**Kick-off: 200 W servo motor with holding brake**

An automation supplier sells amplifiers to builders of small machines and wants us to make the matching motor under contract: an AC servo motor with a holding brake, a keyed shaft and an absolute encoder. It drives vertical and clamped axes, which must not drop when the power goes. Volume is 20,000 a year.

**Ratings**
- 200 W at 3000 rpm, 0.64 N m; peak 1.9 N m; 6000 rpm at most; 200 V amplifier.
- Brake: holds 1.3 N m unpowered, with at most 1.5° of play. It releases on 24 V ±10%, hot or cold, and survives 15,000 emergency stops of 20 J.
- Encoder: 18 bits a turn. Turns are counted on the amplifier's battery.
- Shaft: 245 N across at the middle of its free length and 98 N along, for 20,000 h at 3000 rpm.

**Must fit**
- Standard 60 mm square face: pilot 50 h7, 3 mm high; four M5 screws on a 70 mm circle, driven from behind.
- Shaft 14 h6, 30 mm long, key 5 × 5 × 20, M4 thread in the tip.
- Separate plug-in power, brake and encoder cables, all on one side and leaving toward the shaft.

**Limits**
- 130 mm behind the mounting face; 53 mm from the axis to the top of the plugs; 1.8 kg.
- 0 to 40 °C, continuous duty on a metal machine plate. IP65 with the plugs on, except where the shaft comes out.

**Cost.** Aim for a works cost of €90.

**Our shop.** We are a small-motor maker. The winding machines' nozzle needs a clear lane of 2 mm, and there is no labour for winding by hand. Our presses stop at 63 tonnes.

## Design

## What the ratings ask

Stations are millimetres behind the mounting face.

- **Torque.** With a 34 mm stator bore and 23.8 mm of iron, 0.64 N m is a shear in the gap of 0.64 / (π/2 × 0.034² × 0.0238) = 15 kPa, and 44 kPa at peak. That is reasonable for neodymium magnets in a closed motor.
- **Shaft.** The bearings are centred at 6 and 88.2. With 245 N at station −15, the front one takes 245 × 103.2 / 82.2 = 308 N and the rear one 63 N.
- **Dropped load.** The brake must hold without current, and release at 21.6 V with a hot coil.

## Where the length goes

| Choice | Taken | Rejected, and why |
|---|---|---|
| Brake's place | between stator and rear bearing | Behind the bearing: the code disc would overhang by some 50 mm, against 16 |
| Brake's force | springs | Permanent magnets: no play, but they release only within a window of current, which heat and ±10% voltage use up |
| Encoder | disc on the motor's own shaft | A unit with its own bearings and coupling: more parts and more length |
| Body | short extruded frame between two castings | One casting: 0.75° of draft over 83.5 mm takes 1.1 mm from a 2 mm wall |
| Stator | chain of segments | Closed ring: no lane for the nozzle |

The seams are at 8.5, 48 and 92, and the cover ends at 116.1. Four M3 × 90 screws tie the flange, frame and brake housing together. The corners are relieved 10 × 10 mm, which leaves 0.5 mm round an 8.5 mm M5 head.

## Getting the wire into the slots

Twelve teeth carry one coil each, facing ten poles. In a closed ring the slot mouth is 1.4 mm and finished coils lie 0.5 mm apart. A 2 mm nozzle would cost 1.5 mm of copper across each slot.

So each lamination is a chain of twelve segments, hinged on 0.4 mm webs at the rim and parted at one joint. Unrolled, the teeth stand 14.4 mm apart, which leaves the nozzle 3.2 mm between the insulators and 2.0 between the edges of the slot liners. Then the stack is rolled up and welded. Twelve loose teeth would wind as well, but mean 816 separate segments a motor.

A coil has 74 turns of 0.375 mm wire. At 3.2 Ω a phase (estimate), 1.4 A gives 3 × 1.4² × 3.2 = 19 W cold. The current density is high, 1.4 / 0.110 = 12.7 A/mm², so epoxy leads the heat into the frame. The 56.08 mm core is shrunk into a 56 mm bore. At 100 °C aluminium has outgrown steel by 0.05 mm, and 0.03 mm of grip is left at nominal sizes; the tolerances of bore and core must be set to keep it.

At 6000 rpm each magnet pulls with 0.0036 × 0.015 × 628² = 21 N on a bond of 8 × 23.8 mm, or 0.11 MPa. A glass wrap backs up the adhesive.

## A brake that can't be adjusted

Six springs of 25 N press an armature on a disc, and the disc on a fixed plate. The disc rubs at a mean radius of 18.8 mm on both faces: at friction 0.35 it holds 2 × 0.35 × 150 × 0.0188 = 2.0 N m. Friction may fall to 0.23 before 1.3 N m is lost.

The coil has 1490 turns and 73 Ω: 490 ampere-turns cold, and 490 × 0.9 / 1.43 = 308 at 130 °C and 21.6 V. The poles, about 415 and 700 mm², act in series like 260 mm². Across 0.22 mm the pull is μ₀ × 308² × 260 mm² / (2 × 0.22²) = 320 N before losses in the iron, against 150 N of springs.

The gap decides everything, so the spacers that set it to 0.2 mm are ground in grades. The disc floats on a splined hub: 0.15 mm of play in the spline and 0.15 mm at the armature's guides add up to about 1.0°.

## Bearings and heat

A 6202 in front slides under a 60 N wave washer. A 6001 at the rear is clamped and held on the shaft by a circlip, so growth of the shaft doesn't push the code disc at the grating. The rear one takes 98 + 60 = 158 N of thrust, an equivalent load of about 290 N: (5100 / 290)³ million turns, or 30,000 h. The front one reaches (7700 / 308)³, over 80,000 h. Both have C3 clearance, since their tight seats take up the normal one.

## Reading the angle

An LED shines through a fixed grating and a glass disc onto the board. The disc is shifted on wet adhesive until its track runs true within 0.003 mm on the motor's own bearings. That replaces a second pair of bearings with one step of skilled work. A magnet in the hub gives the turn count.

## Pieces

| Piece | Material | Process, and what it asks |
|---|---|---|
| Front flange, brake housing | aluminium A380 | die-cast; draft, cored pockets, turned seats |
| Stator frame | aluminium 6063-T6 | extruded; one section all along |
| Lamination | M270-35A | stamped; joints lanced without scrap |
| Tooth insulator | PBT-GF30 V0 | moulded; one shape for both ends |
| Shaft | steel C45 | turned, milled, ground; run-outs for the wheel |
| Rotor core, brake hub | sintered steel | pressed; bores ground or broached |
| Brake yoke | mild steel S235 | turned and milled |
| Armature, brake plate | steel DC01 | stamped, ground flat |
| Friction disc | bakelite with aramid fibre | hot-pressed, bands skimmed |
| Brake spacer | steel C10C | headed, ends ground |
| Bearing retainer | steel DC01 | stamped |
| Encoder cover and base, brake bobbin | PBT-GF30 | moulded |
| Encoder hub and pillars | aluminium 6061-T6 | turned |
| Tie screw | steel 23MnB4 | headed, thread rolled |

The brake plate needs about π × (55 + 29) × 3.2 × 300 N = 26 tonnes to blank, well inside our presses. Bearings, magnets, O-rings, connectors, glass parts and small screws are bought.

## Three cables and a wet machine

Each cable has its own socket, with flat gaskets under socket and plug. Phase leads pass a grommet to the coil board, and the earth contact stands on a tag screwed to the frame. Brake leads lie in a channel of the yoke. The encoder harness is long enough to plug in with the cover laid aside.

Both main spigots carry O-rings: a 1 mm cord in a 0.8 mm gap. The cover has a gasket, and its lugs stop the squeeze at 0.2 mm.

## Assembly and service

Nearly everything enters from the rear: washer, rotor and frame into the flange, then the housing with its finished brake. The disc was centred on a mandrel, and the hub's bevelled teeth find its spline as the shaft is turned. Rear bearing, circlip, retainer and tie screws follow, then the encoder and cover. Plugs change with a screwdriver. Opening the encoder is factory work.

## Check against the brief

| Target | Verdict |
|---|---|
| 0.64 / 1.9 N m, 6000 rpm | to be tested; 0.66 and 1.95 N m and 172 V of back EMF estimated |
| Continuous at 40 °C | to be tested |
| Holds 1.3 N m | 2.0 N m at friction 0.35; friction to be tested |
| Play 1.5° | 1.0° at nominal sizes; the rest is about 0.1 mm at the spline, and spline and guides still need tolerances that stay within it |
| Release at 24 V ±10% | to be tested; 320 N against 150 N calculated |
| 15,000 stops of 20 J | to be tested; wear estimated at under 0.05 mm |
| 18 bits, turn count | to be tested |
| Shaft loads, 20,000 h | rating life 30,000 h by calculation; life of the grease to be tested |
| Standard face and shaft | met: pilot 50 h7, 3 mm high, four 5.8 mm holes on a 70 mm circle, key 5 × 5 × 20, M4 in the tip; the step from 14 to 15 mm lies at station 0, so all 30 mm are 14 mm thick. At station −2, behind the pilot's face, it would leave only 28. The front bearing starts at 6 − 11/2 = 0.5 and keeps its seat |
| Three plug-in cables, one side, toward the shaft | met |
| 2 mm lane for the nozzle | 2.0 at the narrowest, with nothing to spare for tolerances; the liners reach 0.9 mm past the coils at the yoke and must be cut shorter there, then tested |
| Presses of 63 tonnes | met, about 26 for the brake plate |
| 130 mm long | met, 116.1 |
| 53 mm to top of plugs | met, 47.6 at the brake's gland nut |
| 1.8 kg | 1.6 kg budgeted; to be weighed |
| IP65 | to be tested |
| €90 at 20,000 a year | not costed; prices, and the times for winding and for centring the code disc, are to be worked out before release |

**Weak spots**
- The brake opens a gap of 0.28 mm at most (estimate), so a new one of 0.22 mm has 0.06 mm for wear. It is for holding, not for routine stopping.
- The winding has no thermal sensor and relies on the amplifier's overload trip. Whether that trip can be matched to this winding is a question to the supplier, still open.
- Without a shaft seal the motor can't face an oil-filled gearbox.
- A track 0.003 mm off centre at 12.8 mm radius gives an error of 48 arc seconds once a turn, ten times the 18-bit step. The supplier has yet to say whether 18 bits means resolution only.

design.py (build123d, millimetres) builds the pieces and their assembly, and ends with product, the parts list, where each made piece names the folder of its shop programs. Its other words: bodies: what moves as one, the first standing still; joins: how the copies of a body hold; joints: a tree, each at 0 in the pose drawn; after: joints that move first; stops: copies that meet at the end of a range; springs: their two ends; cables: drawn only; order: each copy with the way it comes from, and how far; show: about six seconds of the product at work; stands: false if it is held, hung or bolted down; mounted: what a wall, door or bench holds; carries: the load of its use; yearly: how many are made in a year; spec: the ratings, loads, sizes and flows of such a product; drives: what moves each axis; tools: tool points with their payload; tolerances: datums, sizes and fits that matter, by piece. Part 1 of 3:

FILE: design.py
"""200 W AC servo motor with a 60 mm flange, holding brake, keyed shaft and absolute encoder.

Round pieces are built along z, from the shaft's tip toward the encoder, with y toward the plugs.
A station is a distance behind the flange face. Plugs and sockets are built with z up and x toward the rear.
"""

import math

from build123d import *


# ---- Outside
SIDE = 60
LENGTH = 116.1
MOUNT_PCD, MOUNT_HOLE = 70, 5.8  # four M5 bolts, the standard face of a 60 mm servo motor
PILOT_D, PILOT_HIGH = 50, 3  # h7
RELIEF = 20  # from the axis to the walls of the corner reliefs
MOUNT_AT = MOUNT_PCD / 2 * math.cos(math.radians(45))
RELIEF_R = MOUNT_AT - RELIEF
EDGE_R = 1.5
EAR_T, EAR_R = 7, 4
FRAME_AT, HOUSING_AT, COVER_AT = 8.5, 48, 92  # stations of the three seams
TIE_AT = (16.5, 26.5)  # one tie screw and one cover screw beside each relief, in a pinwheel
COVER_SCREW_AT = (26, 17)
TIE_LONG, TIE_THREAD, TIE_SHANK = 90, 12, 2.68  # M3, rolled on a shank of the pitch diameter
LEAD_IN = 0.4

# ---- Threads: pitch, tap drill and clearance hole
THREADS = {2: (0.4, 1.6, 2.4), 2.5: (0.45, 2.05, 2.9), 3: (0.5, 2.5, 3.4), 4: (0.7, 3.3, 4.5)}
DRILL_POINT = 140

# ---- Spigots and their O-rings
BORE_D = 56
SPIGOT_D, SPIGOT_LONG = 55.97, 2.9
O_RING_ID, O_RING_CORD = 54, 1
SEAL_ROOT, SEAL_WIDE, SEAL_FROM = 54.4, 1.3, 0.7

# ---- Bearings: bore, outside, width, inner ring's outside
FRONT_BEARING = (15, 35, 11, 21.4)  # 6202
REAR_BEARING = (12, 28, 8, 17.1)  # 6001
FRONT_BEARING_AT = 0.5
BEARING_PROUD = 0.2  # the rear bearing stands out of its seat, so that the retainer clamps the narrowest ring too
RETAINER_AT = COVER_AT + BEARING_PROUD
REAR_BEARING_AT = RETAINER_AT - REAR_BEARING[2]
FRONT_SEAT_D, REAR_SEAT_D = FRONT_BEARING[1] + 0.02, REAR_BEARING[1] + 0.01  # H7
WAVE_OD, WAVE_ID, WAVE_T, WAVE_HIGH = 34.6, 29, 0.4, 1.7
CLIP_T, CLIP_GROOVE_D, CLIP_GROOVE_WIDE = 1, 11.5, 1.1  # DIN 471
CLIP_LUG, CLIP_BACK, CLIP_HOLE, CLIP_LUG_WIDE, CLIP_GAP = 3.3, 1.8, 1.7, 3.4, 3.3

# ---- Front flange
FLANGE_DRAFT, CORE_DRAFT, CAST_R = 1.5, 3, 0.8
SHAFT_HOLE = 16.5
FLANGE_END = FRAME_AT + SPIGOT_LONG
WASHER_SEAT = FRONT_BEARING_AT - WAVE_HIGH
FLANGE_POCKET = (20.3, 25.2, 2.5)  # inner and outer radius at the mouth, station of the floor
FACE_POCKET = (19.6, 22.8, 1.8)  # inner and outer radius, depth
FLANGE_RIBS, RIB_T, RIB_TOP = 4, 2, 9

# ---- Stator
TEETH, LAMINATIONS, LAMINATION_T = 12, 68, 0.35
CORE_AT, CORE_LONG = 16.2, LAMINATIONS * LAMINATION_T
CORE_END = CORE_AT + CORE_LONG
CORE_OD, CORE_BORE = BORE_D + 0.08, 34  # shrink fit in the frame, still 0.03 tight at 100 C
STATOR_CLOCK = -5
LEAD_CLOCK = STATOR_CLOCK + 3.5 * 360 / TEETH  # the phase leads pass between the terminal pins of two teeth
TOOTH_WIDE, TIP_WIDE, TIP_BACK, SLOT_FLOOR = 4.8, 7.4, 17.8, 23.9
SLOT_R = 0.25
JOINT_CLOCKS = [360 * (k - 0.5) / TEETH for k in range(TEETH)]  # the first joint is parted; the other eleven are hinges
JOINT_CUT = 0.02  # the joints are lanced without scrap, and butt shut under the frame's grip
HINGE_WEB, RELIEF_WIDE, RELIEF_LONG = 0.4, 0.5, 1.8  # the web at the rim bends by 30 degrees, at a strain of about 8%
HINGE_AT = CORE_OD / 2 - HINGE_WEB - RELIEF_WIDE / 2
WELD_GROOVE_D = 1.2
EARTH_RELIEF_CLOCK, EARTH_RELIEF_WIDE = 4 * 360 / TEETH, 6  # one weld groove is widened under the tip of the earth screw
PEG_AT, PEG_HOLE, PEG_LONG = 24.85, 1.5, 1.5
LINER_T, LINER_PLAY, LINER_OVER = 0.2, 0.02, 0.7  # insulating tape, which stands out of both ends of the core
CAP_T, CAP_R, FLANGE_T, CAP_DRAFT = 1.3, 0.6, 0.8, 0.5
END_HIGH = 4.4  # of an insulator above the core
POST_BACK, POST_WIDE, WING_WIDE, WIRE_SLOT, GATE_MARK = 25.8, 6.8, 11.2, 1.4, 0.15
PIN_D, PIN_LONG, PIN_AT, PIN_FLOOR = 0.8, 6.6, (24.8, 2.1), 1.4
PIN_GRIP, PIN_KNURL = 0.01, 2.6  # the foot is knurled, and bites into its hole
PIN_COLLAR_D, PIN_COLLAR_T, WRAP_HIGH = 1.5, 0.4, 1.3  # three turns of wire lie under the collar, and the coil board on it
COIL_TURNS, WIRE_D, ENAMELLED_D = 74, 0.375, 0.434  # grade 2 enamel at its thickest
COIL_BUILD, COIL_GAP = 2.7, 0.25  # seven layers, with room for 13, 12, 13, 12, 13, 9 and 6 turns; the gap to the middle of the slot
RESIN_BORE = 35.4
PIN_COVER_BORE, PIN_COVER_T = 44.6, 1.5  # the resin also covers the live pins, which stand close to the frame
LEAD_WAY, LEAD_WAY_FLOOR = 4.4, 22.6  # a notch in board and resin
FRAME_HOLE = 52.5
COIL_BOARD_OD, COIL_BOARD_ID, COIL_BOARD_T = 52.1, 36, 1.2
COIL_BOARD_AT = CORE_END + END_HIGH + WRAP_HIGH + PIN_COLLAR_T
PIN_HOLE, PAD_HOLE, PHASE_PAD_R, PHASE_PAD_STEP = 1, 1.2, 20.2, 13.5  # 3 mm between the lands of two phases
PHASE_PAD_CLOCK = LEAD_CLOCK + 17.5

# ---- Rotor
POLES = 10
MAGNET_SEAT, MAGNET_WIDE, MAGNET_OD, MAGNET_CROWN = 13.7, 8, 33, 11
ROTOR_CORE_D = 30.4  # over the ridges
WRAP_T = 0.15
ROTOR_BORE = 19

# ---- Brake
BRAKE_CLOCK = 15
BRAKE_D, BRAKE_BORE = 55, 16
YOKE_AT, YOKE_END = 61, REAR_BEARING_AT  # its back is the rear bearing's shoulder
YOKE_LONG = YOKE_END - YOKE_AT
YOKE_RECESS_D, YOKE_RECESS = 24, 1  # clears the inner ring
YOKE_PILOT_D, YOKE_SEAT_LONG = 55.4, 6
YOKE_SEAT_D = YOKE_PILOT_D + 0.1
GROOVE_ID, GROOVE_OD, GROOVE_DEEP = 28, 43, 18.7
NOTCH_CLOCK, NOTCH_WIDE, NOTCH_DEEP = BRAKE_CLOCK + 60, 8, 6  # the coil's leads leave here, under the housing's window
CHANNEL_FLOOR, ARMATURE_RELIEF_R = 25.2, 5  # they lie in a channel along the rim, and the armature keeps clear of them
BRAKE_GAP = 0.2  # what the spacers leave of armature and disc; they are ground in grades and picked to suit, which keeps it within 0.02
BRAKE_TURNS, BRAKE_WIRE_D = 1490, 0.224  # 0.252 over the enamel: laid square, it takes 95 of the bobbin's 97 mm2
PLATE_T, DISC_T = 3.2, 3
ARMATURE_AT = YOKE_AT - BRAKE_GAP - PLATE_T
DISC_AT = ARMATURE_AT - DISC_T
PLATE_AT = DISC_AT - PLATE_T
PLATE_BORE, DISC_D, CSK_D = 29, 41.8, 6.7
LINING_ID, LINING_PROUD = 33, 0.2  # the disc rubs on a raised band only, at a mean radius of 18.8
SPACER_R, SPACER_D, SPACER_BORE, SPACER_LONG = 23.8, 5, 3.2, YOKE_AT - DISC_AT
GUIDE_WIDE, GUIDE_MOUTH_R = SPACER_D + 0.15, 1.5
PLATE_THREAD_DEEP = 7.3
SPRINGS, SPRING_R, SPRING_OD, SPRING_WIRE, SPRING_COILS, SPRING_FREE = 6, 24.3, 4, 0.7, 9, 14.5  # 25 N each
POCKET_D, POCKET_DEEP = 4.3, 11
SPRING_FITTED = POCKET_DEEP + BRAKE_GAP
BOBBIN_WALL, BOBBIN_DRAFT, BOBBIN_PLAY, POTTING_T = 0.9, 0.15, 0.2, 0.7
BOBBIN_LONG = GROOVE_DEEP - POTTING_T
BRAKE_COIL_OD = GROOVE_OD - 0.7
SPLINES, SPLINE_OD, SPLINE_ROOT, SPLINE_WIDE, SPLINE_PLAY = 12, 27, 23.5, 3.2, 0.15
SPLINE_TIP_PLAY, HUB_LEAD_IN, HUB_BEVEL_LONG, PUNCH_LAND = 0.2, 0.8, 0.5, 0.15
HUB_AT, HUB_LONG, HUB_BORE, HUB_FLAT = 49, 8, 17, 7.6  # the hub ends 0.6 short of the armature, which bears on the disc alone
HUB_BORE_BAND = 0.01  # each way, as sized: only the press fit keeps the hub on its shoulder

# ---- Brake housing
HOUSING_LONG, HOUSING_DRAFT = COVER_AT - HOUSING_AT, 0.75
BOSS_R, BOSS_D = 18.5, 6.2  # the nine screws of the rear wall
BRAKE_SCREW_CLOCK, ENCODER_CLOCK, RETAINER_CLOCK = BRAKE_CLOCK, BRAKE_CLOCK + 30, BRAKE_CLOCK + 60
WALL_POCKET = (17, 26, 4.5)  # inner and outer radius, depth
REAR_SPIGOT_OD, REAR_SPIGOT_ID, REAR_SPIGOT_LONG = 48.2, 44, 2.5
REAR_THREAD_DEEP = 5.3
PAD_TOP = 32
PAD_PLAN = [(0, -9.7), (14.7, -9.3), (14.7, -2), (16.7, -1.9), (19.9, 16.2), (0, 18.6)]  # behind the seam, across
BRAKE_WINDOW_D, BRAKE_WINDOW_AT = 6, 3
GROMMET_WALL, GROMMET_GRIP, GROMMET_LONG, POWER_GROMMET_LONG = 0.8, 0.1, 4.2, 3.6

# ---- Shaft
SHAFT_D, SHAFT_OUT = 14, 30  # h6
SHAFT_END = 99.3
HUB_SHOULDER = 94.5
ENCODER_SEAT_D = 8
SHAFT_STEPS = [  # diameter, and the station at which it ends
    (SHAFT_D, 0),
    (FRONT_BEARING[0] + 0.01, FRONT_BEARING_AT + FRONT_BEARING[2]),  # m5
    (21, CORE_AT),
    (ROTOR_BORE + 0.03, CORE_END),
    (18.5, HUB_AT),
    (HUB_BORE + 0.03, HUB_AT + HUB_LONG),
    (15, REAR_BEARING_AT),
    (REAR_BEARING[0] + 0.01, HUB_SHOULDER),  # m5
    (ENCODER_SEAT_D - 0.01, SHAFT_END),
]
UNDERCUT_WIDE, UNDERCUT_DEEP = 1.3, 0.2  # run-outs for the grinding wheel
KEY_WIDE, KEY_LONG, KEYWAY_DEEP, KEY_FROM_TIP, KEY_CHAMFER = 5, 20, 3, 6.5, 0.3  # DIN 6885 A
KEYWAY_WIDE = KEY_WIDE - 0.02  # P9
KEY_AT = -SHAFT_OUT + KEY_FROM_TIP + KEY_LONG / 2
KEY_CLOCK = 20
TIP_THREAD_DEEP, END_THREAD_DEEP = 15, 7

# ---- Bearing retainer
RETAINER_T, RETAINER_OD, RETAINER_ID, RETAINER_EAR = 1.52, 29.4, 23, 6.4

# ---- Encoder
BASE_D, BASE_WALL, BASE_HOLE, BASE_DRAFT = 44.6, 1.5, 20, 0.7
FOOT_D, FOOT_HIGH, PILLAR_D, PILLAR_BORE, BASE_HIGH = 6.4, 4.2, 5, 2.7, 14.2
DOWEL_D, DOWEL_LONG, DOWEL_HOLE_DEEP, BOARD_DOWEL_D = 4, 1.2, 2, 3.5  # both ends of a pillar are hollow dowels
BASE_BOSS_D, BASE_BOSS_TOP, BASE_RIM_GAP = 7.4, 9.5, 0.1
TRACK_R, LED_CLOCK = 12.8, ENCODER_CLOCK + 180
LED_D, LED_LONG, LED_BOSS_SIDE, LED_BOSS_TOP, LED_PINS = 4, 4.5, 6.7, 10.5, 1.6
GRATING_SIDE, GRATING_T, NEST_DEEP, NEST_PLAY = 5, 0.6, 0.4, 0.04
CODE_DISC_D, CODE_DISC_BORE, CODE_DISC_T, CODE_DISC_AT = 30, 15, 1, 103.5
CENTRING_ROOM = 0.1  # round the hub's neck, for shifting the disc until its track runs true
CODE_HUB_D, CODE_HUB_FLANGE, CODE_HUB_FLANGE_T, CODE_HUB_DEEP, CODE_HUB_WEB = 13, 18, 3.5, 5, 2
CODE_HUB_LONG = CODE_DISC_AT + CODE_DISC_T - HUB_SHOULDER
RING_OD, RING_ID, RING_T = 12, 8, 3
ENCODER_BOARD_D, ENCODER_BOARD_T, BOARD_HOLE = 44, 1.6, BOARD_DOWEL_D + 0.05
ENCODER_BOARD_AT = COVER_AT + BASE_HIGH
HEADER_PITCH, HEADER_FRONT, HEADER_LONG, HEADER_HIGH = 1, 2.6, 4.3, 2.9  # JST SH, side entry
NOSE_LONG, NOSE_HIGH, GRIP_LONG, GRIP_HIGH = 3, 1.8, 2, 2.8  # its plug
HARNESS = dict(ways=6, radius=14.5, clock=0, turn=0)  # unturned, a header's mouth looks along -y
LED_LINK = dict(ways=2, radius=17.5, clock=LED_CLOCK, turn=LED_CLOCK + 90)

# ---- Encoder cover
COVER_LONG, COVER_DRAFT = LENGTH - COVER_AT, 0.75
COVER_OUTSIDE = (29.3, 13.8, 23.3, 4.5, 1)  # reach and half width of the arms, half side and radius of the core, edge radius
COVER_INSIDE = (27.1, 11.6, 21.1, 2.5, 0.6)
COVER_END_T = 2.2
COVER_END_R, SHELF_R = 0.5, 4
COVER_GAP, COVER_GASKET_T = 0.8, 1  # rubber of 50 Shore A; the lugs stand proud, and limit the squeeze
LUG_HIGH, LUG_EDGE, LUG_FOOT_D = 4.5, 19.4, 4.8
TAB_FROM, TAB_T = 5.4, 2.6  # a tab behind each tie screw's head
SHELF_FROM, SHELF_TO, SHELF_UNDER, SHELF_TOP = -4, 21.5, 26.6, 31  # the seat of the encoder socket
TAPPING_HOLE, TAPPING_DEEP = 1.8, 5.2
COVER_RIB_WIDE, COVER_RIB_FLOOR = 5, 1.1  # a rib closes the screw hole that lies over the sealed room

# ---- Connectors: JN4 four-way and two-way, and a nine-way encoder connector
GASKET_T, GASKET_FITTED = 0.8, 0.65
SOCKET_T, SOCKET_BLOCK_HIGH, SOCKET_HOLLOW, SOCKET_SINK_D, SOCKET_SINK = 3.4, 3, 2, 4.5, 1.9
PLUG_ON = 2 * GASKET_FITTED + SOCKET_T
CONTACT_TOP, BARREL_AT, BARREL_LONG, BARREL_WALL = 9.3, 2.2, 3, 0.25  # each crimp barrel lies deep in a cavity of its own
POWER_PITCH = 3.6  # 2.6 between the bare pins, and over 3 by any way between the barrels
POWER = dict(
    at=(39.3, -5.9, SIDE / 2), turn=0, base=(17, 27, 2), flange=2,
    screws=[(x, y) for x in (-5.85, 5.85) for y in (-10, 10)], fixing=[(2.1, -10.3), (2.1, 10.3)],
    hollow=(0, 0, 13.4, 15.2), block=(3.9, 0, 4, 14), pin=1, pins=[(3.9, POWER_PITCH * k) for k in (-0.5, 0.5, 1.5, -1.5)],  # U, V, W, earth
    hood=(-7, 7.3, 15.6, 12.4), back=6.3, edge=1.3, gland_turn=-7, gland_high=5.4, neck=11, cable=6.2,
    nut=(11.3, 6.7, 3, 14, 11), ribs=16)
BRAKE = dict(
    at=(58.2, 8.3, PAD_TOP), turn=-10, base=(15, 17, 2), flange=2,
    screws=[(5, -6.3), (-5, 6.3)], fixing=[(-1, -4.5), (-1, 4.5)],
    hollow=(3.8, 0, 4.8, 6.4), block=(3.6, 0, 3.6, 6), pin=1, pins=[(3.6, -1.4), (3.6, 1.4)],
    hood=(-6.5, 6.3, 9.6, 10.4), back=5.5, edge=0.9, gland_turn=0, gland_high=5.4, neck=8.6, cable=4.8,
    nut=(10, 6.5, 3.5, 11, 9), ribs=14)
ENCODER = dict(
    at=(105, 9.2, SHELF_TOP), turn=-10, base=(16, 22, 3), flange=4,
    screws=[(x, y) for x in (-5.25, 5.25) for y in (-7.6, 7.6)], fixing=[(0, -8.3), (0, 8.3)],
    hollow=(0, -1.5, 8.4, 7.4), block=(0, -1.5, 7, 7), pin=0.8, pins=[(x, y - 1.5) for x in (2, 0, -2) for y in (-2, 0, 2)],
    hood=(-8.8, 7.4, 13, 11.4), back=6, edge=0.5, gland_turn=0, gland_high=4.2, neck=12, cable=7,
    nut=(11.3, 5, 4.7, 15, 12), ribs=36)
# hood: front, rear, width, height; nut: distance from the plug's middle, ribbed length, hexagon's length, diameter, across flats
FRAME_WINDOW = (4.4, POWER_PITCH / 2, 5, 11)  # behind and beside the power socket's middle, length, width
EARTH_AT = (-3.6, -5)  # under the power socket
WINDOW_DEEP, SOCKET_THREAD_DEEP, EARTH_THREAD_DEEP = 8, 5.2, 5.8
BRAKE_THREADS_DEEP = (SOCKET_THREAD_DEEP, 4.5)  # the first runs through the wall; the second ends blind between the bore and a tie screw
TAG_HOLE, TAG_RING, TAG_T, TAG_FOOT, TAG_WIDE, TAG_SUNK = 2.7, 4.8, 0.8, 9, 2.5, 0.4  # the tag lies in a bare groove, which clocks it
TAG_REACH, TAG_GROOVE = POWER["pins"][3][0] - EARTH_AT[0], TAG_RING + 0.1

# ---- Screws: head diameter, head height, key or recess
CAP_HEADS = {2.5: (4.5, 2.5, 2), 3: (5.5, 3, 2.5)}
PAN_HEADS = {2: (4, 1.6, 2.1), 2.2: (4.2, 1.8, 2.1), 2.5: (5, 2.1, 2.9)}

ON_BASE = (Align.CENTER, Align.CENTER, Align.MIN)


# ======== Helpers
def polar(radius, degrees):
    return radius * math.cos(math.radians(degrees)), radius * math.sin(math.radians(degrees))


def circle_of(radius, count, first=0):
    return [polar(radius, first + 360 * k / count) for k in range(count)]


def pinwheel(point):
    x, y = point
    return [(x, y), (-y, x), (-x, -y), (y, -x)]


def lean(high, degrees):
    return high * math.tan(math.radians(degrees))


def on_face(connector, point):
    """Station and place across the motor of a point of a connector."""
    (x, y), (station, across, _) = point, connector["at"]
    c, s = polar(1, connector["turn"])
    return station + c * x - s * y, across + s * x + c * y


def top_face(connector, seam):
    """The connector's seat, in the piece that starts at that seam."""
    station, across, high = connector["at"]
    return Plane((across, high, station - seam), x_dir=(0, 0, 1), z_dir=(0, 1, 0)).location * Rot(0, 0, connector["turn"])


def outline(points, plane=Plane.XY):
    """A polygon of (a, b) or (a, b, corner radius)."""
    with BuildSketch() as flat:
        Polygon(*[p[:2] for p in points], align=None)
        for a, b, radius in (p for p in points if len(p) == 3):
            fillet(flat.vertices().sort_by_distance((a, b, 0))[0], radius)
    face = flat.sketch.face()
    return plane * (face if face.normal_at().Z > 0 else -face)


def section(points):
    """Half of a round piece's section, as (radius, z)."""
    return outline(points, Plane.XZ)


def quarters(points):
    """One quarter of an outline, repeated round the axis."""
    return [(*pinwheel(p[:2])[k], *p[2:]) for k in range(4) for p in points]


def body_outline(z=0):
    """The square with its four relieved corners."""
    half = SIDE / 2
    return outline(quarters([(half, RELIEF, EDGE_R), (RELIEF, RELIEF, RELIEF_R), (RELIEF, half, EDGE_R)]), Plane.XY.offset(z))


def cover_points(reach, arm, core, core_r, edge_r):
    return quarters([(reach, arm, edge_r), (core, arm, edge_r), (core, core, core_r), (arm, core, edge_r), (arm, reach, edge_r)])


def drafted_body(start, long, degrees):
    """A length of the relieved square that narrows toward the rear."""
    with BuildPart() as body:
        extrude(body_outline(start), long)
        draft(body.faces().filter_by(lambda face: abs(face.normal_at().Z) < 0.5), Plane.XY.offset(start), degrees)
    return body.part


def ring_pocket(inner, outer, mouth, floor):
    """Section of a cored ring-shaped pocket."""
    slope = lean(abs(mouth - floor), CORE_DRAFT)
    return section([(inner, mouth), (inner + slope, floor, 1), (outer - slope, floor, 1), (outer, mouth)])


def sharp_edges(part, mouth):
    """The edges of a cored room at which two faces meet at an angle, but for those of its mouth."""
    def sharp(edge):
        middle = edge.position_at(0.5)
        normals = [face.normal_at(middle) for face in part.faces() if edge in face.edges()]
        return abs(middle.Z - mouth) > 0.01 and normals[0].dot(normals[-1]) < 0.95
    return part.edges().filter_by(sharp)


def spigot_points(shoulder):
    """From the shoulder to the end of a spigot with its O-ring groove."""
    r, root, groove, end = SPIGOT_D / 2, SEAL_ROOT / 2, shoulder + SEAL_FROM, shoulder + SPIGOT_LONG
    return [(r, shoulder), (r, groove), (root, groove), (root, groove + SEAL_WIDE), (r, groove + SEAL_WIDE), (r, end - LEAD_IN), (r - LEAD_IN, end)]


def drill_depth(size, deep):
    return deep + 3 * THREADS[size][0]


def tapped_hole(size, deep):
    """A blind tapped hole, from z = 0 down."""
    r, drilled = THREADS[size][1] / 2, drill_depth(size, deep)
    with BuildPart() as hole:
        revolve(section([(0, 0), (size / 2, 0), (size / 2, -deep), (r, -deep), (r, -drilled), (0, -drilled - lean(r, 90 - DRILL_POINT / 2))]), Axis.Z)
    return hole.part


def ring(outside, inside, long):
    with BuildPart() as part:
        Cylinder(outside / 2, long, align=ON_BASE)
        Cylinder(inside / 2, long, align=ON_BASE, mode=Mode.SUBTRACT)
    return part.part


# ======== Housings
def flange_bore_points():
    """The inside of the flange, from the boss's end to the pilot's face."""
    r = FRONT_SEAT_D / 2
    return [(r + LEAD_IN, FLANGE_END), (r, FLANGE_END - LEAD_IN), (r, WASHER_SEAT), (SHAFT_HOLE / 2, WASHER_SEAT), (SHAFT_HOLE / 2, -PILOT_HIGH)]


def flange_plate(front=0, rear=FRAME_AT):
    """The square plate, drafted both ways from the back of its ears."""
    with BuildPart() as plate:
        with BuildSketch(Plane.XY.offset(EAR_T)):
            RectangleRounded(SIDE, SIDE, EAR_R)
        extrude(amount=front - EAR_T, taper=FLANGE_DRAFT)
        add(drafted_body(EAR_T, rear - EAR_T, FLANGE_DRAFT))
    return plate.part


def flange_pocket(mouth=FLANGE_END):
    """The cored room between bearing boss and spigot, with its ribs."""
    inner, outer, floor = FLANGE_POCKET
    more = lean(mouth - FLANGE_END, CORE_DRAFT)
    with BuildPart() as pocket:
        revolve(ring_pocket(inner - more, outer + more, mouth, floor), Axis.Z)
        with BuildSketch(Plane.XY.offset(RIB_TOP)):
            with PolarLocations((inner + outer) / 2, FLANGE_RIBS):
                Rectangle(2 * (outer - inner), RIB_T)
        extrude(amount=-RIB_TOP, taper=-CORE_DRAFT, mode=Mode.SUBTRACT)
        fillet(sharp_edges(pocket.part, mouth), CAST_R)
    return pocket.part


def make_front_flange():
    pilot, (inner, outer, deep) = PILOT_D / 2, FACE_POCKET
    with BuildPart() as flange:
        add(flange_plate())
        revolve(section([(0, -PILOT_HIGH), (pilot - LEAD_IN, -PILOT_HIGH), (pilot, LEAD_IN - PILOT_HIGH), (pilot, FRAME_AT), *spigot_points(FRAME_AT), (0, FLANGE_END)]), Axis.Z)
        revolve(section([(0, FLANGE_END), *flange_bore_points(), (0, -PILOT_HIGH)]), Axis.Z, mode=Mode.SUBTRACT)
        add(flange_pocket(), mode=Mode.SUBTRACT)
        revolve(ring_pocket(inner, outer, -PILOT_HIGH, deep - PILOT_HIGH), Axis.Z, mode=Mode.SUBTRACT)
        with Locations(*circle_of(MOUNT_PCD / 2, 4, 45)):
            Hole(MOUNT_HOLE / 2)
        with Locations(*pinwheel(TIE_AT)):
            Hole(3 / 2)  # M3 for the tie screws
    return flange.part


def make_stator_frame():
    body, seat, bore = HOUSING_AT - FRAME_AT, CORE_END - FRAME_AT, BORE_D / 2
    behind, beside, long, wide = FRAME_WINDOW
    with BuildPart() as frame:
        extrude(body_outline(), body)
        revolve(section([(0, body), *spigot_points(body), (0, body + SPIGOT_LONG)]), Axis.Z)
        Hole(FRAME_HOLE / 2)
        revolve(section([(0, 0), (bore + LEAD_IN, 0), (bore, LEAD_IN), (bore, seat), (0, seat)]), Axis.Z, mode=Mode.SUBTRACT)
        with Locations(*pinwheel(TIE_AT)):
            Hole(THREADS[3][2] / 2)
        with BuildSketch(top_face(POWER, FRAME_AT)):
            with Locations((behind, beside)):
                SlotOverall(wide, long, rotation=90)  # for the leads
        extrude(amount=-WINDOW_DEEP, mode=Mode.SUBTRACT)
        with BuildSketch(top_face(POWER, FRAME_AT)):
            with Locations((EARTH_AT[0] + TAG_REACH / 2, EARTH_AT[1])):
                SlotCenterToCenter(TAG_REACH, TAG_GROOVE)  # for the earth tag
        extrude(amount=-TAG_SUNK, mode=Mode.SUBTRACT)
        with Locations(*[top_face(POWER, FRAME_AT) * Pos(*p) for p in POWER["fixing"]]):
            add(tapped_hole(2, SOCKET_THREAD_DEEP), mode=Mode.SUBTRACT)
        with Locations(top_face(POWER, FRAME_AT) * Pos(*EARTH_AT)):
            add(tapped_hole(2.5, EARTH_THREAD_DEEP), mode=Mode.SUBTRACT)
    return frame.part


def housing_body(front=0, rear=HOUSING_LONG):
    """The drafted outside of the brake housing, with the pad of the brake socket."""
    plan = Plane((0, PAD_TOP, 0), x_dir=(0, 0, 1), z_dir=(0, 1, 0))
    with BuildPart() as body:
        add(drafted_body(0, rear, HOUSING_DRAFT))
        extrude(outline(PAD_PLAN, plan), SIDE / 2 - 1 - PAD_TOP)
        if front:
            extrude(body.faces().sort_by(Axis.Z)[0], -front)
    return body.part


def wall_pocket(mouth=YOKE_END - HOUSING_AT):
    """The cored room in the rear wall, round the bearing boss and its nine screw bosses."""
    inner, outer, deep = WALL_POCKET
    floor = YOKE_END - HOUSING_AT + deep
    more = lean(floor - deep - mouth, CORE_DRAFT)
    with BuildPart() as pocket:
        revolve(ring_pocket(inner - more, outer + more, mouth, floor), Axis.Z)
        with Locations(*[(*p, mouth) for clock in (BRAKE_SCREW_CLOCK, ENCODER_CLOCK, RETAINER_CLOCK) for p in circle_of(BOSS_R, 3, clock)]):
            Cone(BOSS_D / 2 - more, BOSS_D / 2 + lean(deep, CORE_DRAFT), floor - mouth, align=ON_BASE, mode=Mode.SUBTRACT)
        fillet(sharp_edges(pocket.part, mouth), CAST_R)
    return pocket.part


def housing_front_points():
    """The bore for the frame's spigot and the brake, from the seam inward."""
    bore, seat, floor = BORE_D / 2, YOKE_SEAT_D / 2, YOKE_END - HOUSING_AT
    return [(bore + LEAD_IN, 0), (bore, LEAD_IN), (bore, floor - YOKE_SEAT_LONG - 1), (seat, floor - YOKE_SEAT_LONG), (seat, floor), (REAR_SEAT_D / 2, floor)]


def housing_rear_points():
    """The bore for the encoder base and the mouth of the bearing seat, from the spigot's end inward."""
    top, seat = HOUSING_LONG + REAR_SPIGOT_LONG, REAR_SEAT_D / 2
    return [(REAR_SPIGOT_ID / 2 + LEAD_IN, top), (REAR_SPIGOT_ID / 2, top - LEAD_IN), (REAR_SPIGOT_ID / 2, HOUSING_LONG),
            (seat + LEAD_IN, HOUSING_LONG), (seat, HOUSING_LONG - LEAD_IN)]


def make_brake_housing():
    spigot, top = REAR_SPIGOT_OD / 2, HOUSING_LONG + REAR_SPIGOT_LONG
    with BuildPart() as housing:
        add(housing_body())
        revolve(section([(0, HOUSING_LONG), (spigot, HOUSING_LONG), (spigot, top - LEAD_IN), (spigot - LEAD_IN, top), (0, top)]), Axis.Z)
        revolve(section([(0, 0), *housing_front_points(), *housing_rear_points()[::-1], (0, top)]), Axis.Z, mode=Mode.SUBTRACT)
        add(wall_pocket(), mode=Mode.SUBTRACT)
        with Locations(*pinwheel(TIE_AT), *circle_of(BOSS_R, 3, BRAKE_SCREW_CLOCK)):
            Hole(THREADS[3][2] / 2)
        with Locations(*[(*p, HOUSING_LONG) for p in pinwheel(COVER_SCREW_AT) + circle_of(BOSS_R, 3, RETAINER_CLOCK)]):
            add(tapped_hole(2.5, REAR_THREAD_DEEP), mode=Mode.SUBTRACT)
        with Locations(*[(*p, HOUSING_LONG) for p in circle_of(BOSS_R, 3, ENCODER_CLOCK)]):
            CounterBoreHole(2.5 / 2, DOWEL_D / 2, DOWEL_HOLE_DEEP)  # M2.5, reamed H7 for the encoder's pillars
        with BuildSketch(top_face(BRAKE, HOUSING_AT)):
            with Locations((BRAKE_WINDOW_AT, 0)):
                Circle(BRAKE_WINDOW_D / 2)  # for the leads
        extrude(amount=-WINDOW_DEEP, mode=Mode.SUBTRACT)
        for place, deep in zip(BRAKE["fixing"], BRAKE_THREADS_DEEP):
            with Locations(top_face(BRAKE, HOUSING_AT) * Pos(*place)):
                add(tapped_hole(2, deep), mode=Mode.SUBTRACT)
    return housing.part


def cover_room(start=0):
    """The inside of the cover, and the recesses for the tie screws' heads."""
    reach, arm, core = COVER_OUTSIDE[:3]
    recess = [(arm - 0.5, core - 0.3), (LUG_EDGE + 0.3, core - 0.3), (LUG_EDGE + 0.3, reach + 0.3), (arm - 0.5, reach + 0.3)]
    end, (station, across) = COVER_LONG - COVER_END_T, on_face(ENCODER, ENCODER["fixing"][0])
    with BuildPart() as room:
        extrude(outline(cover_points(*COVER_INSIDE), Plane.XY.offset(start)), end - start, taper=COVER_DRAFT)
        with BuildSketch(Plane.XY.offset(end)):
            with Locations((across, SHELF_TOP - TAPPING_DEEP - COVER_RIB_FLOOR - 0.2)):
                RectangleRounded(COVER_RIB_WIDE, COVER_RIB_WIDE, 1, align=(Align.CENTER, Align.MIN))
        extrude(amount=station - COVER_AT - COVER_RIB_WIDE / 2 - end, taper=COVER_DRAFT, mode=Mode.SUBTRACT)
        for k in range(4):
            extrude(outline([pinwheel(p)[k] for p in recess], Plane.XY.offset(start)), TAB_FROM - start, taper=2 * COVER_DRAFT)
    return room.part


def cover_window():
    """The holes under the encoder socket; the window passes the plug of its harness."""
    x, y, long, wide = ENCODER["hollow"]
    with BuildPart() as holes:
        with BuildSketch(top_face(ENCODER, COVER_AT)):
            with Locations((x, y)):
                RectangleRounded(long, wide, 1)
            with Locations(*ENCODER["fixing"]):
                Circle(TAPPING_HOLE / 2 + 0.03)
        extrude(amount=-TAPPING_DEEP, taper=COVER_DRAFT)
    return holes.part


def shelf_corner(floor):
    """What the round front corner takes off the socket's seat, from that height up."""
    with BuildPart() as corner:
        with BuildSketch(Plane((SHELF_FROM + SHELF_R, floor, COVER_GAP + SHELF_R), x_dir=(0, 0, 1), z_dir=(0, 1, 0))):
            Rectangle(SHELF_R + 0.5, SHELF_R + 0.5, align=Align.MAX)
            Circle(SHELF_R, mode=Mode.SUBTRACT)
        extrude(amount=SHELF_TOP + 2 - floor)
    return corner.part


def make_encoder_cover():
    reach, arm, core = COVER_OUTSIDE[:3]
    seal = Plane.XY.offset(COVER_GAP)
    lug = [(core - 1, arm - 1), (reach, arm - 1), (reach, LUG_EDGE, 1), (core - 1, LUG_EDGE)]
    tab = [(arm - 1, core - 1), (LUG_EDGE, core - 1), (LUG_EDGE, reach, 1), (arm - 1, reach)]
    shelf = [(SHELF_FROM, SHELF_UNDER), (SHELF_TO, SHELF_UNDER, 1), (SHELF_TO, SHELF_TOP + 1), (SHELF_FROM, SHELF_TOP + 1)]
    with BuildPart() as cover:
        extrude(outline(shelf, seal), COVER_LONG - COVER_GAP, taper=COVER_DRAFT)
        add(shelf_corner(SHELF_UNDER - 1), mode=Mode.SUBTRACT)
        extrude(outline(cover_points(*COVER_OUTSIDE), seal), COVER_LONG - COVER_GAP, taper=COVER_DRAFT)
        split(bisect_by=Plane.XZ.offset(-SHELF_TOP), keep=Keep.TOP)
        fillet(cover.faces().sort_by(Axis.Z)[-1].edges(), COVER_END_R)
        for k in range(4):
            extrude(outline([(*pinwheel(p[:2])[k], *p[2:]) for p in lug], seal), LUG_HIGH - COVER_GAP, taper=COVER_DRAFT)
            extrude(outline([(*pinwheel(p[:2])[k], *p[2:]) for p in tab], Plane.XY.offset(TAB_FROM)), TAB_T, taper=2 * COVER_DRAFT)
        with Locations(*pinwheel(COVER_SCREW_AT)):
            Cylinder(LUG_FOOT_D / 2, COVER_GAP, align=ON_BASE)
            Cone(THREADS[2.5][2] / 2 + 0.05, THREADS[2.5][2] / 2, LUG_HIGH, align=ON_BASE, mode=Mode.SUBTRACT)
        add(cover_room(), mode=Mode.SUBTRACT)
        add(cover_window(), mode=Mode.SUBTRACT)
    return cover.part


def make_tie_screw():
    head, high, key = CAP_HEADS[3]
    r, run_out = TIE_SHANK / 2, TIE_THREAD - TIE_LONG
    with BuildPart() as screw:
        revolve(section([(0, -TIE_LONG), (3 / 2, -TIE_LONG), (3 / 2, run_out), (r, run_out), (r, 0, 0.2), (head / 2, 0, 0.2), (head / 2, high, 0.3), (0, high)]), Axis.Z)
        with BuildSketch(Plane.XY.offset(high)):
            RegularPolygon(key / 2, 6, major_radius=False)
        extrude(amount=-0.55 * high, mode=Mode.SUBTRACT)
    return screw.part


def make_cover_gasket():
    with BuildPart() as gasket:
        extrude(outline(cover_points(*COVER_OUTSIDE)), COVER_GASKET_T)
        Hole(REAR_SPIGOT_OD / 2 + 0.1)
    return gasket.part


# ======== Stator
def slot_points():
    """One slot between two teeth, about +x, from the bore round to the bore."""
    half = 180 / TEETH
    mouth = math.sqrt((CORE_BORE / 2 - 1) ** 2 - (TIP_WIDE / 2) ** 2)
    flank = [(mouth, TIP_WIDE / 2), (TIP_BACK, TIP_WIDE / 2, SLOT_R), (TIP_BACK, TOOTH_WIDE / 2, SLOT_R), (SLOT_FLOOR, TOOTH_WIDE / 2, SLOT_R)]
    c, s = polar(1, -half)
    side = [(c * p[0] - s * p[1], s * p[0] + c * p[1], *p[2:]) for p in flank]
    return [*side, (SLOT_FLOOR / c, 0), *[(p[0], -p[1], *p[2:]) for p in side[::-1]]]


def hinge_relief():
    """The slot that leaves a thin web at the rim, about +x."""
    with BuildSketch() as flat:
        with Locations((HINGE_AT, 0)):
            SlotOverall(RELIEF_LONG, RELIEF_WIDE, rotation=90)
    return flat.sketch


def earth_relief():
    """The shallow notch in the rim that lets the earth screw seat on its tag, and not on the core."""
    with BuildSketch() as flat:
        with PolarLocations(CORE_OD / 2, 1, EARTH_RELIEF_CLOCK):
            SlotOverall(EARTH_RELIEF_WIDE, WELD_GROOVE_D, rotation=90)
    return flat.sketch


def make_lamination():
    """A chain of twelve segments with two free ends, shown closed. It unrolls into a straight row for winding."""
    parted, *hinged = JOINT_CLOCKS
    with BuildPart() as lamination:
        with BuildSketch():
            Circle(CORE_OD / 2)
            Circle(CORE_BORE / 2, mode=Mode.SUBTRACT)
            with PolarLocations(0, TEETH, parted):
                add(outline(slot_points()), mode=Mode.SUBTRACT)
            with Locations(*[Rot(0, 0, a) for a in hinged]):
                add(hinge_relief(), mode=Mode.SUBTRACT)
                Rectangle(HINGE_AT, JOINT_CUT, align=(Align.MIN, Align.CENTER), mode=Mode.SUBTRACT)
            with Locations(Rot(0, 0, parted)):
                Rectangle(CORE_OD, JOINT_CUT, align=(Align.MIN, Align.CENTER), mode=Mode.SUBTRACT)
            with Locations(*circle_of(CORE_OD / 2, TEETH), polar(CORE_OD / 2, parted)):
                Circle(WELD_GROOVE_D / 2, mode=Mode.SUBTRACT)  # for the seams along each segment, and the one that closes the ring
            add(earth_relief(), mode=Mode.SUBTRACT)
            with PolarLocations(PEG_AT, TEETH):
                Circle(PEG_HOLE / 2, mode=Mode.SUBTRACT)
        extrude(amount=LAMINATION_T)
    return lamination.part


LINER_IN, LINER_OUT, LINER_SIDE = TIP_BACK + LINER_PLAY, SLOT_FLOOR - LINER_PLAY, TOOTH_WIDE / 2 + LINER_PLAY
COIL_IN, COIL_OUT, COIL_SIDE = LINER_IN + LINER_T, LINER_OUT - LINER_T, LINER_SIDE + LINER_T
LINER_LONG = CORE_LONG + 2 * LINER_OVER
WIRE_END_HIGH = CAP_T + COIL_BUILD - ENAMELLED_D  # where the wire leaves its coil, above the core


def slot_half(radius):
    """How far a coil may reach from the middle of its tooth."""
    return lean(radius, 180 / TEETH) - COIL_GAP


LINER_LEGS = (slot_half(COIL_IN) + 0.1, slot_half(COIL_OUT) + 0.1)  # how far it reaches along tooth tip and yoke


def make_slot_liner():
    """A folded channel on one flank of a tooth."""
    tip, yoke = LINER_LEGS
    with BuildPart() as liner:
        extrude(outline([(LINER_IN, tip), (LINER_IN, LINER_SIDE, 2 * LINER_T), (LINER_OUT, LINER_SIDE, 2 * LINER_T), (LINER_OUT, yoke),
                         (COIL_OUT, yoke), (COIL_OUT, COIL_SIDE, LINER_T), (COIL_IN, COIL_SIDE, LINER_T), (COIL_IN, tip)]), LINER_LONG / 2, both=True)
    return liner.part


def insulator_flanges():
    """Plan of the inner flange, and of the outer one with its pin post."""
    front, back = TIP_BACK - FLANGE_T, SLOT_FLOOR + FLANGE_T
    inner, wing, post = slot_half(front), WING_WIDE / 2, POST_WIDE / 2
    return ([(front, -inner), (TIP_BACK, -inner), (TIP_BACK, inner), (front, inner)],
            [(SLOT_FLOOR, -wing), (back, -wing), (back, -post), (POST_BACK, -post), (POST_BACK, post), (back, post), (back, wing), (SLOT_FLOOR, wing)])


def make_tooth_insulator():
    """Caps one end of a tooth at z = 0, between the ends of two liners; its peg stands in the core."""
    side, peg = TOOTH_WIDE / 2, PEG_HOLE / 2 - 0.05
    with BuildPart() as insulator:
        extrude(outline([(-side, 0), (side, 0), (side, CAP_T, CAP_R), (-side, CAP_T, CAP_R)], Plane.YZ.offset(TIP_BACK - FLANGE_T / 2)), SLOT_FLOOR - TIP_BACK + FLANGE_T)
        for plan in insulator_flanges():
            extrude(outline(plan), END_HIGH, taper=CAP_DRAFT)
        revolve(Pos(PEG_AT, 0) * section([(0, 0), (peg, 0), (peg, 0.3 - PEG_LONG), (peg - 0.2, -PEG_LONG), (0, -PEG_LONG)]), Axis((PEG_AT, 0, 0), (0, 0, 1)))
        with BuildSketch(Plane.XY.offset(END_HIGH)):
            with Locations((PEG_AT, 0)):
                Rectangle(POST_WIDE / 2, WIRE_SLOT)  # both ends of the wire rise here
        extrude(amount=CAP_T + 0.1 - END_HIGH, taper=CAP_DRAFT, mode=Mode.SUBTRACT)
        with Locations(*[(PIN_AT[0], way * PIN_AT[1], PIN_FLOOR) for way in (1, -1)]):
            Cylinder((PIN_D - PIN_GRIP) / 2, END_HIGH, align=ON_BASE, mode=Mode.SUBTRACT)
    return insulator.part


def coil_layer(thick):
    """The outline of so thick a winding, seen along its tooth."""
    with BuildSketch() as flat:
        RectangleRounded(2 * (COIL_SIDE + thick), CORE_LONG + 2 * (CAP_T + thick), CAP_R + thick)
    return flat.sketch.face()


def coil_block():
    """The outside of a coil, which thickens as the slot widens until it has all its layers."""
    full = lean(COIL_SIDE + COIL_BUILD + COIL_GAP, 90 - 180 / TEETH)
    with BuildPart() as block:
        loft([Plane.YZ.offset(radius) * coil_layer(min(slot_half(radius) - COIL_SIDE, COIL_BUILD)) for radius in (COIL_IN, full, COIL_OUT)], ruled=True)
    return block.part


def make_stator_coil():
    """All turns as one body, simplified. Each end of the wire is wrapped three times round its pin, and soldered."""
    (x, y), half, fold = PIN_AT, CORE_LONG / 2, 0.7 * LINER_T
    top, aside = half + END_HIGH + ENAMELLED_D / 2, 0.7 * ENAMELLED_D
    with BuildPart() as coil:
        add(coil_block())
        loft([Plane.YZ.offset(radius) * coil_layer(thick) for radius, thick in ((COIL_IN, fold), (COIL_IN + fold, 0), (COIL_OUT - fold, 0), (COIL_OUT, fold))], ruled=True, mode=Mode.SUBTRACT)
        for way in (1, -1):
            with BuildLine() as wire:
                FilletPolyline((COIL_OUT - 0.3, way * aside, half + WIRE_END_HIGH), (x, way * aside, half + WIRE_END_HIGH), (x, way * aside, top), (x, way * (y - PIN_D / 2 - 0.1), top), radius=0.3)
            with BuildSketch(Plane(wire.line @ 0, z_dir=wire.line % 0)):
                Circle(WIRE_D / 2)
            sweep(path=wire.line)
            with Locations((x, way * y, half + END_HIGH)):
                add(ring(PIN_D + 2 * ENAMELLED_D, PIN_D, WRAP_HIGH))
    return coil.part


def pin_points():
    """The pin's outline, from its foot."""
    r, rim, collar, point = PIN_D / 2, PIN_COLLAR_D / 2, END_HIGH + WRAP_HIGH - PIN_FLOOR, 0.1
    return [(0, 0), (r - point, 0), (r, point), (r, collar), (rim, collar), (rim, collar + PIN_COLLAR_T), (r, collar + PIN_COLLAR_T), (r, PIN_LONG - point), (r - point, PIN_LONG), (0, PIN_LONG)]


def make_terminal_pin():
    with BuildPart() as pin:
        revolve(section(pin_points()), Axis.Z)
    return pin.part


def wound_tooth():
    """The room that liners, insulators, coil and pins of one tooth take in the resin."""
    half, (tip, yoke), (x, y) = CORE_LONG / 2, LINER_LEGS, PIN_AT
    end = half + END_HIGH
    flank = [(TIP_BACK, tip), (COIL_IN, tip), (COIL_IN, COIL_SIDE + LINER_T), (COIL_OUT, COIL_SIDE + LINER_T), (COIL_OUT, yoke), (SLOT_FLOOR, yoke)]
    with BuildPart() as room:
        add(coil_block())
        extrude(outline([*flank, *[(a, -b) for a, b in flank[::-1]]]), LINER_LONG / 2, both=True)
        extrude(Plane.YZ.offset(TIP_BACK) * coil_layer(0), SLOT_FLOOR - TIP_BACK)
        for plan in insulator_flanges():
            extrude(outline(plan), end, both=True)
        with Locations((POST_BACK, 0)):
            Box(2 * GATE_MARK, POST_WIDE / 2, 2 * end)
        with Locations((COIL_OUT - 0.1, 0, half + WIRE_END_HIGH)):
            Box(FLANGE_T, WIRE_SLOT, ENAMELLED_D, align=(Align.MIN, Align.CENTER, Align.CENTER))
        with Locations((x, 0, end)):
            Box(ENAMELLED_D, 2 * y, ENAMELLED_D, align=ON_BASE)
        with Locations((x, y, end), (x, -y, end)):
            Cylinder(PIN_D / 2 + ENAMELLED_D, WRAP_HIGH + PIN_COLLAR_T, align=ON_BASE)
            Cylinder(PIN_D / 2 + 0.05, PIN_FLOOR + PIN_LONG + 0.1 - END_HIGH, align=ON_BASE)
    return room.part


def lead_notch():
    """About +x, from its floor outward."""
    with BuildSketch() as flat:
        with Locations((LEAD_WAY_FLOOR, 0)):
            RectangleRounded(2 * LEAD_WAY, LEAD_WAY, 1, align=(Align.MIN, Align.CENTER))
    return flat.sketch


def make_stator_resin():
    """Fills what the coils leave of the slots and of the room round their ends, and runs round the board's rim over the pins."""
    half, end, rim = CORE_LONG / 2, CORE_LONG / 2 + END_HIGH, COIL_BOARD_OD / 2
    under = COIL_BOARD_AT - CORE_END + half
    back = under + COIL_BOARD_T
    cover = [(FRAME_HOLE / 2, back + PIN_COVER_T), (PIN_COVER_BORE / 2, back + PIN_COVER_T), (PIN_COVER_BORE / 2, back), (rim, back), (rim, under)]
    with BuildPart() as resin:
        revolve(section([(RESIN_BORE / 2, 0.1 - end), (BORE_D / 2, 0.1 - end), (BORE_D / 2, -half), (FRAME_HOLE / 2, -half), *cover, (RESIN_BORE / 2, under)]), Axis.Z)
        with BuildSketch():
            Circle(SIDE / 2)
            with PolarLocations(0, TEETH, JOINT_CLOCKS[0]):
                add(outline(slot_points()), mode=Mode.SUBTRACT)
        extrude(amount=half, both=True, mode=Mode.SUBTRACT)
        with PolarLocations(0, TEETH):
            add(wound_tooth(), mode=Mode.SUBTRACT)
        for start, floor in ((end + 0.1, 0), (back, PIN_COVER_T)):  # the way of the phase leads
            with BuildSketch(Plane.XY.offset(start)):
                with PolarLocations(-floor, 1, LEAD_CLOCK - STATOR_CLOCK):
                    add(lead_notch())
            extrude(amount=back + PIN_COVER_T - start, mode=Mode.SUBTRACT)
        with Locations((0, 0, end + 0.1)), PolarLocations(POST_BACK - 0.3, 1, LEAD_CLOCK - STATOR_CLOCK):
            Box(LEAD_WAY, LEAD_WAY, PIN_COVER_T, align=(Align.MIN, Align.CENTER, Align.MAX), mode=Mode.SUBTRACT)
    return resin.part


def pin_places():
    """Start and finish of each coil, seen from the rear."""
    radius, aside = math.hypot(*PIN_AT), math.degrees(math.atan2(PIN_AT[1], PIN_AT[0]))
    return [polar(radius, STATOR_CLOCK + 360 * k / TEETH + way * aside) for k in range(TEETH) for way in (-1, 1)]


PHASE_PADS = [polar(PHASE_PAD_R, PHASE_PAD_CLOCK - k * PHASE_PAD_STEP) for k in range(3)]


def make_coil_board():
    with BuildPart() as board:
        add(ring(COIL_BOARD_OD, COIL_BOARD_ID, COIL_BOARD_T))
        extrude(Rot(0, 0, LEAD_CLOCK) * lead_notch(), COIL_BOARD_T, mode=Mode.SUBTRACT)
        with Locations(*pin_places()):
            Hole(PIN_HOLE / 2)
        with Locations(*PHASE_PADS):
            Hole(PAD_HOLE / 2)
    return board.part


# ======== Rotor
def shaft_points(more=0.0):
    """The shaft's outline from tip to end, each step led in by a chamfer; more: stock on the ground seats."""
    radii = [d / 2 + more * (k in GROUND_STEPS) for k, (d, _) in enumerate(SHAFT_STEPS)]
    points = [(radii[0] - LEAD_IN, -SHAFT_OUT), (radii[0], LEAD_IN - SHAFT_OUT)]
    for (_, z), r, after in zip(SHAFT_STEPS, radii, radii[1:] + [0]):
        edge = LEAD_IN if abs(after - r) > 1.5 * LEAD_IN else abs(after - r)
        points += [(r, z), (after - edge, z), (after, z + edge)] if after > r else [(r, z - edge), (r - edge, z), (after, z)]
    return [p for p, before in zip(points, [None, *points]) if not before or math.dist(p, before) > 1e-6]


GROUND_STEPS = (0, 1, 3, 5, 7, 8)
SHAFT_GROOVES = [  # root diameter, station of the front flank, width
    (SHAFT_STEPS[1][0] - 2 * UNDERCUT_DEEP, SHAFT_STEPS[1][1] - UNDERCUT_WIDE, UNDERCUT_WIDE),
    *[(SHAFT_STEPS[k][0] - 2 * UNDERCUT_DEEP, SHAFT_STEPS[k - 1][1], UNDERCUT_WIDE) for k in GROUND_STEPS[2:]],
    (CLIP_GROOVE_D, RETAINER_AT, CLIP_GROOVE_WIDE),
]

def make_shaft():
    """Keyway and flat look along +x."""
    with BuildPart() as shaft:
        revolve(section([(0, -SHAFT_OUT), *shaft_points()]), Axis.Z)
        for root, station, wide in SHAFT_GROOVES:
            with Locations((0, 0, station)):
                add(ring(SIDE, root, wide), mode=Mode.SUBTRACT)
        with BuildSketch(Plane.YZ.offset(SHAFT_D / 2 - KEYWAY_DEEP)):
            with Locations((0, KEY_AT)):
                SlotOverall(KEY_LONG, KEYWAY_WIDE, rotation=90)
        extrude(amount=KEY_WIDE, mode=Mode.SUBTRACT)
        with Locations((HUB_FLAT - 0.03, 0, HUB_AT)):
            Box(HUB_BORE, HUB_BORE, HUB_LONG, align=(Align.MIN, Align.CENTER, Align.MIN), mode=Mode.SUBTRACT)  # drives the brake hub
        with Locations(Location((0, 0, -SHAFT_OUT), (180, 0, 0))):
            add(tapped_hole(4, TIP_THREAD_DEEP), mode=Mode.SUBTRACT)
        with Locations((0, 0, SHAFT_END)):
            add(tapped_hole(3, END_THREAD_DEEP), mode=Mode.SUBTRACT)
    return shaft.part


def rotor_outline():
    """Ten flats for the magnets, with a ridge between each two."""
    with BuildSketch() as flat:
        Circle(ROTOR_CORE_D / 2)
        with PolarLocations(MAGNET_SEAT, POLES):
            Rectangle(MAGNET_WIDE, MAGNET_WIDE + 0.1, align=(Align.MIN, Align.CENTER), mode=Mode.SUBTRACT)
        fillet([v for v in flat.vertices() if abs(math.hypot(v.X, v.Y) - ROTOR_CORE_D / 2) < 0.01], 0.4)
    return flat.sketch


def make_rotor_core():
    with BuildPart() as core:
        extrude(rotor_outline(), CORE_LONG)
        Hole(ROTOR_BORE / 2)
    return core.part


def make_magnet():
    with BuildPart() as magnet:
        with BuildSketch():
            with Locations((MAGNET_OD / 2 - MAGNET_CROWN, 0)):
                Circle(MAGNET_CROWN)
            with Locations((MAGNET_SEAT, 0)):
                Rectangle(MAGNET_CROWN, MAGNET_WIDE, align=(Align.MIN, Align.CENTER), mode=Mode.INTERSECT)
        extrude(amount=CORE_LONG)
    return magnet.part


def make_magnet_wrap():
    """Lies on the crowns of the magnets and spans the gaps between them."""
    with BuildPart() as wrap:
        for radius, mode in ((MAGNET_CROWN + WRAP_T, Mode.ADD), (MAGNET_CROWN, Mode.SUBTRACT)):
            with BuildSketch():
                RegularPolygon(MAGNET_OD / 2 - MAGNET_CROWN, POLES)
                offset(amount=radius)
            extrude(amount=CORE_LONG, mode=mode)
    return wrap.part


def make_key():
    with BuildPart() as key:
        with BuildSketch():
            SlotOverall(KEY_LONG, KEY_WIDE)
        extrude(amount=KEY_WIDE)
        chamfer([edge for face in key.faces().filter_by(Axis.Z) for edge in face.edges()], KEY_CHAMFER)
    return key.part


# ======== Bearings
def ball_track(bore, outside, wide, play=0.0):
    """The ring that the balls sweep."""
    with BuildPart() as track:
        with Locations((0, 0, wide / 2)):
            Torus((bore + outside) / 4, 0.15 * (outside - bore) + play)
    return track.part


def make_inner_ring(bore, outside, wide, land):
    with BuildPart() as inner:
        add(ring(land, bore, wide))
        chamfer(inner.edges().filter_by(GeomType.CIRCLE).group_by(SortBy.RADIUS)[0], 0.3)
        add(ball_track(bore, outside, wide, 0.02), mode=Mode.SUBTRACT)
    return inner.part


def make_outer_ring(bore, outside, wide, land):
    """One body with its balls and seals"""
    r, rim, seal = outside / 2, outside / 2 - (outside - land) / 4 - 0.5, land / 2 + 0.1
    with BuildPart() as outer:
        revolve(section([(seal, 0.4), (rim + 1, 0.4), (rim + 1, 0), (r - 0.3, 0), (r, 0.3), (r, wide - 0.3), (r - 0.3, wide), (rim + 1, wide), (rim + 1, wide - 0.4), (seal, wide - 0.4)]), Axis.Z)
        add(ball_track(bore, outside, wide))
    return outer.part


def make_wave_washer():
    wave = (WAVE_HIGH - WAVE_T) / 2
    rims = [Edge.make_spline([(*polar(d / 2, a), wave + polar(wave, 3 * a)[0]) for a in range(0, 360, 10)], periodic=True) for d in (WAVE_ID, WAVE_OD)]
    with BuildPart() as washer:
        extrude(Face.make_surface_from_curves(*rims), amount=WAVE_T, dir=(0, 0, 1))
    return washer.part


def make_circlip():
    inner, across = CLIP_GROOVE_D / 2, (CLIP_GAP + CLIP_LUG_WIDE) / 2
    down = math.sqrt((inner + CLIP_LUG - CLIP_HOLE) ** 2 - across**2)
    with BuildPart() as clip:
        with BuildSketch() as flat:
            with Locations((0, 0.2 * CLIP_BACK)):
                Circle(inner + 0.8 * CLIP_BACK)
            with Locations((-across, -0.6 * inner), (across, -0.6 * inner)):
                Rectangle(CLIP_LUG_WIDE, inner + CLIP_LUG, align=(Align.CENTER, Align.MAX))
            Circle(inner + CLIP_LUG, mode=Mode.INTERSECT)
            Circle(inner, mode=Mode.SUBTRACT)
            Rectangle(CLIP_GAP, inner + 2 * CLIP_LUG, align=(Align.CENTER, Align.MAX), mode=Mode.SUBTRACT)
            fillet(flat.vertices(), 0.15 * CLIP_BACK)
            with Locations((-across, -down), (across, -down)):
                Circle(CLIP_HOLE / 2, mode=Mode.SUBTRACT)
        extrude(amount=CLIP_T)
    return clip.part


def make_bearing_retainer():
    with BuildPart() as retainer:
        with BuildSketch() as flat:
            Circle(RETAINER_OD / 2)
            with PolarLocations(BOSS_R - RETAINER_EAR / 2, 3):
                SlotOverall(2 * RETAINER_EAR, RETAINER_EAR)
            fillet([v for v in flat.vertices() if abs(math.hypot(v.X, v.Y) - RETAINER_OD / 2) < 0.01], 1)
        extrude(amount=RETAINER_T)
        Hole(RETAINER_ID / 2)
        with PolarLocations(BOSS_R, 3):
            Hole(THREADS[2.5][2] / 2)
    return retainer.part


# ======== Brake
def yoke_points():
    """Section of the yoke, from its pole face at z = 0."""
    r, pilot, bore, inner, outer = BRAKE_D / 2, YOKE_PILOT_D / 2, BRAKE_BORE / 2, GROOVE_ID / 2, GROOVE_OD / 2
    step = YOKE_LONG - YOKE_SEAT_LONG - 2
    return [(bore, 0), (inner, 0), (inner, GROOVE_DEEP), (outer, GROOVE_DEEP), (outer, 0), (r - LEAD_IN / 2, 0), (r, LEAD_IN / 2), (r, step - LEAD_IN), (pilot, step),
            (pilot, YOKE_LONG - 1), (pilot - 1, YOKE_LONG), (YOKE_RECESS_D / 2, YOKE_LONG), (YOKE_RECESS_D / 2, YOKE_LONG - YOKE_RECESS), (bore, YOKE_LONG - YOKE_RECESS)]


def make_brake_yoke():
    """Notch and channel look along -x."""
    with BuildPart() as yoke:
        revolve(section(yoke_points()), Axis.Z)
        with PolarLocations(SPRING_R, SPRINGS, 180 / SPRINGS):
            Cylinder(POCKET_D / 2, POCKET_DEEP, align=ON_BASE, mode=Mode.SUBTRACT)
        with Locations(*[Location(p, (180, 0, 0)) for p in circle_of(SPACER_R, 3)]):
            add(tapped_hole(3, PLATE_THREAD_DEEP), mode=Mode.SUBTRACT)
        with PolarLocations(BOSS_R, 3):
            Hole(3 / 2)  # M3, from the rear wall
        for floor, long in (((GROOVE_ID + GROOVE_OD) / 4, NOTCH_DEEP), (CHANNEL_FLOOR, YOKE_LONG)):
            with Locations((-floor, 0)):
                Box(BRAKE_D / 2, NOTCH_WIDE, long, align=(Align.MAX, Align.CENTER, Align.MIN), mode=Mode.SUBTRACT)
    return yoke.part


def make_brake_bobbin():
    bore, rim, w = GROOVE_ID / 2 + BOBBIN_PLAY, GROOVE_OD / 2 - BOBBIN_PLAY, BOBBIN_WALL
    with BuildPart() as bobbin:
        revolve(section([(bore, 0), (rim, 0), (rim, w), (bore + w, w + BOBBIN_DRAFT), (bore + w, BOBBIN_LONG - w - BOBBIN_DRAFT), (rim, BOBBIN_LONG - w), (rim, BOBBIN_LONG),
                         (bore, BOBBIN_LONG), (bore - 0.07, BOBBIN_LONG / 2)]), Axis.Z)
    return bobbin.part


def make_brake_coil():
    """All turns as one body"""
    return ring(BRAKE_COIL_OD, GROOVE_ID + 2 * (BOBBIN_PLAY + BOBBIN_WALL), BOBBIN_LONG - 2 * (BOBBIN_WALL + BOBBIN_DRAFT))
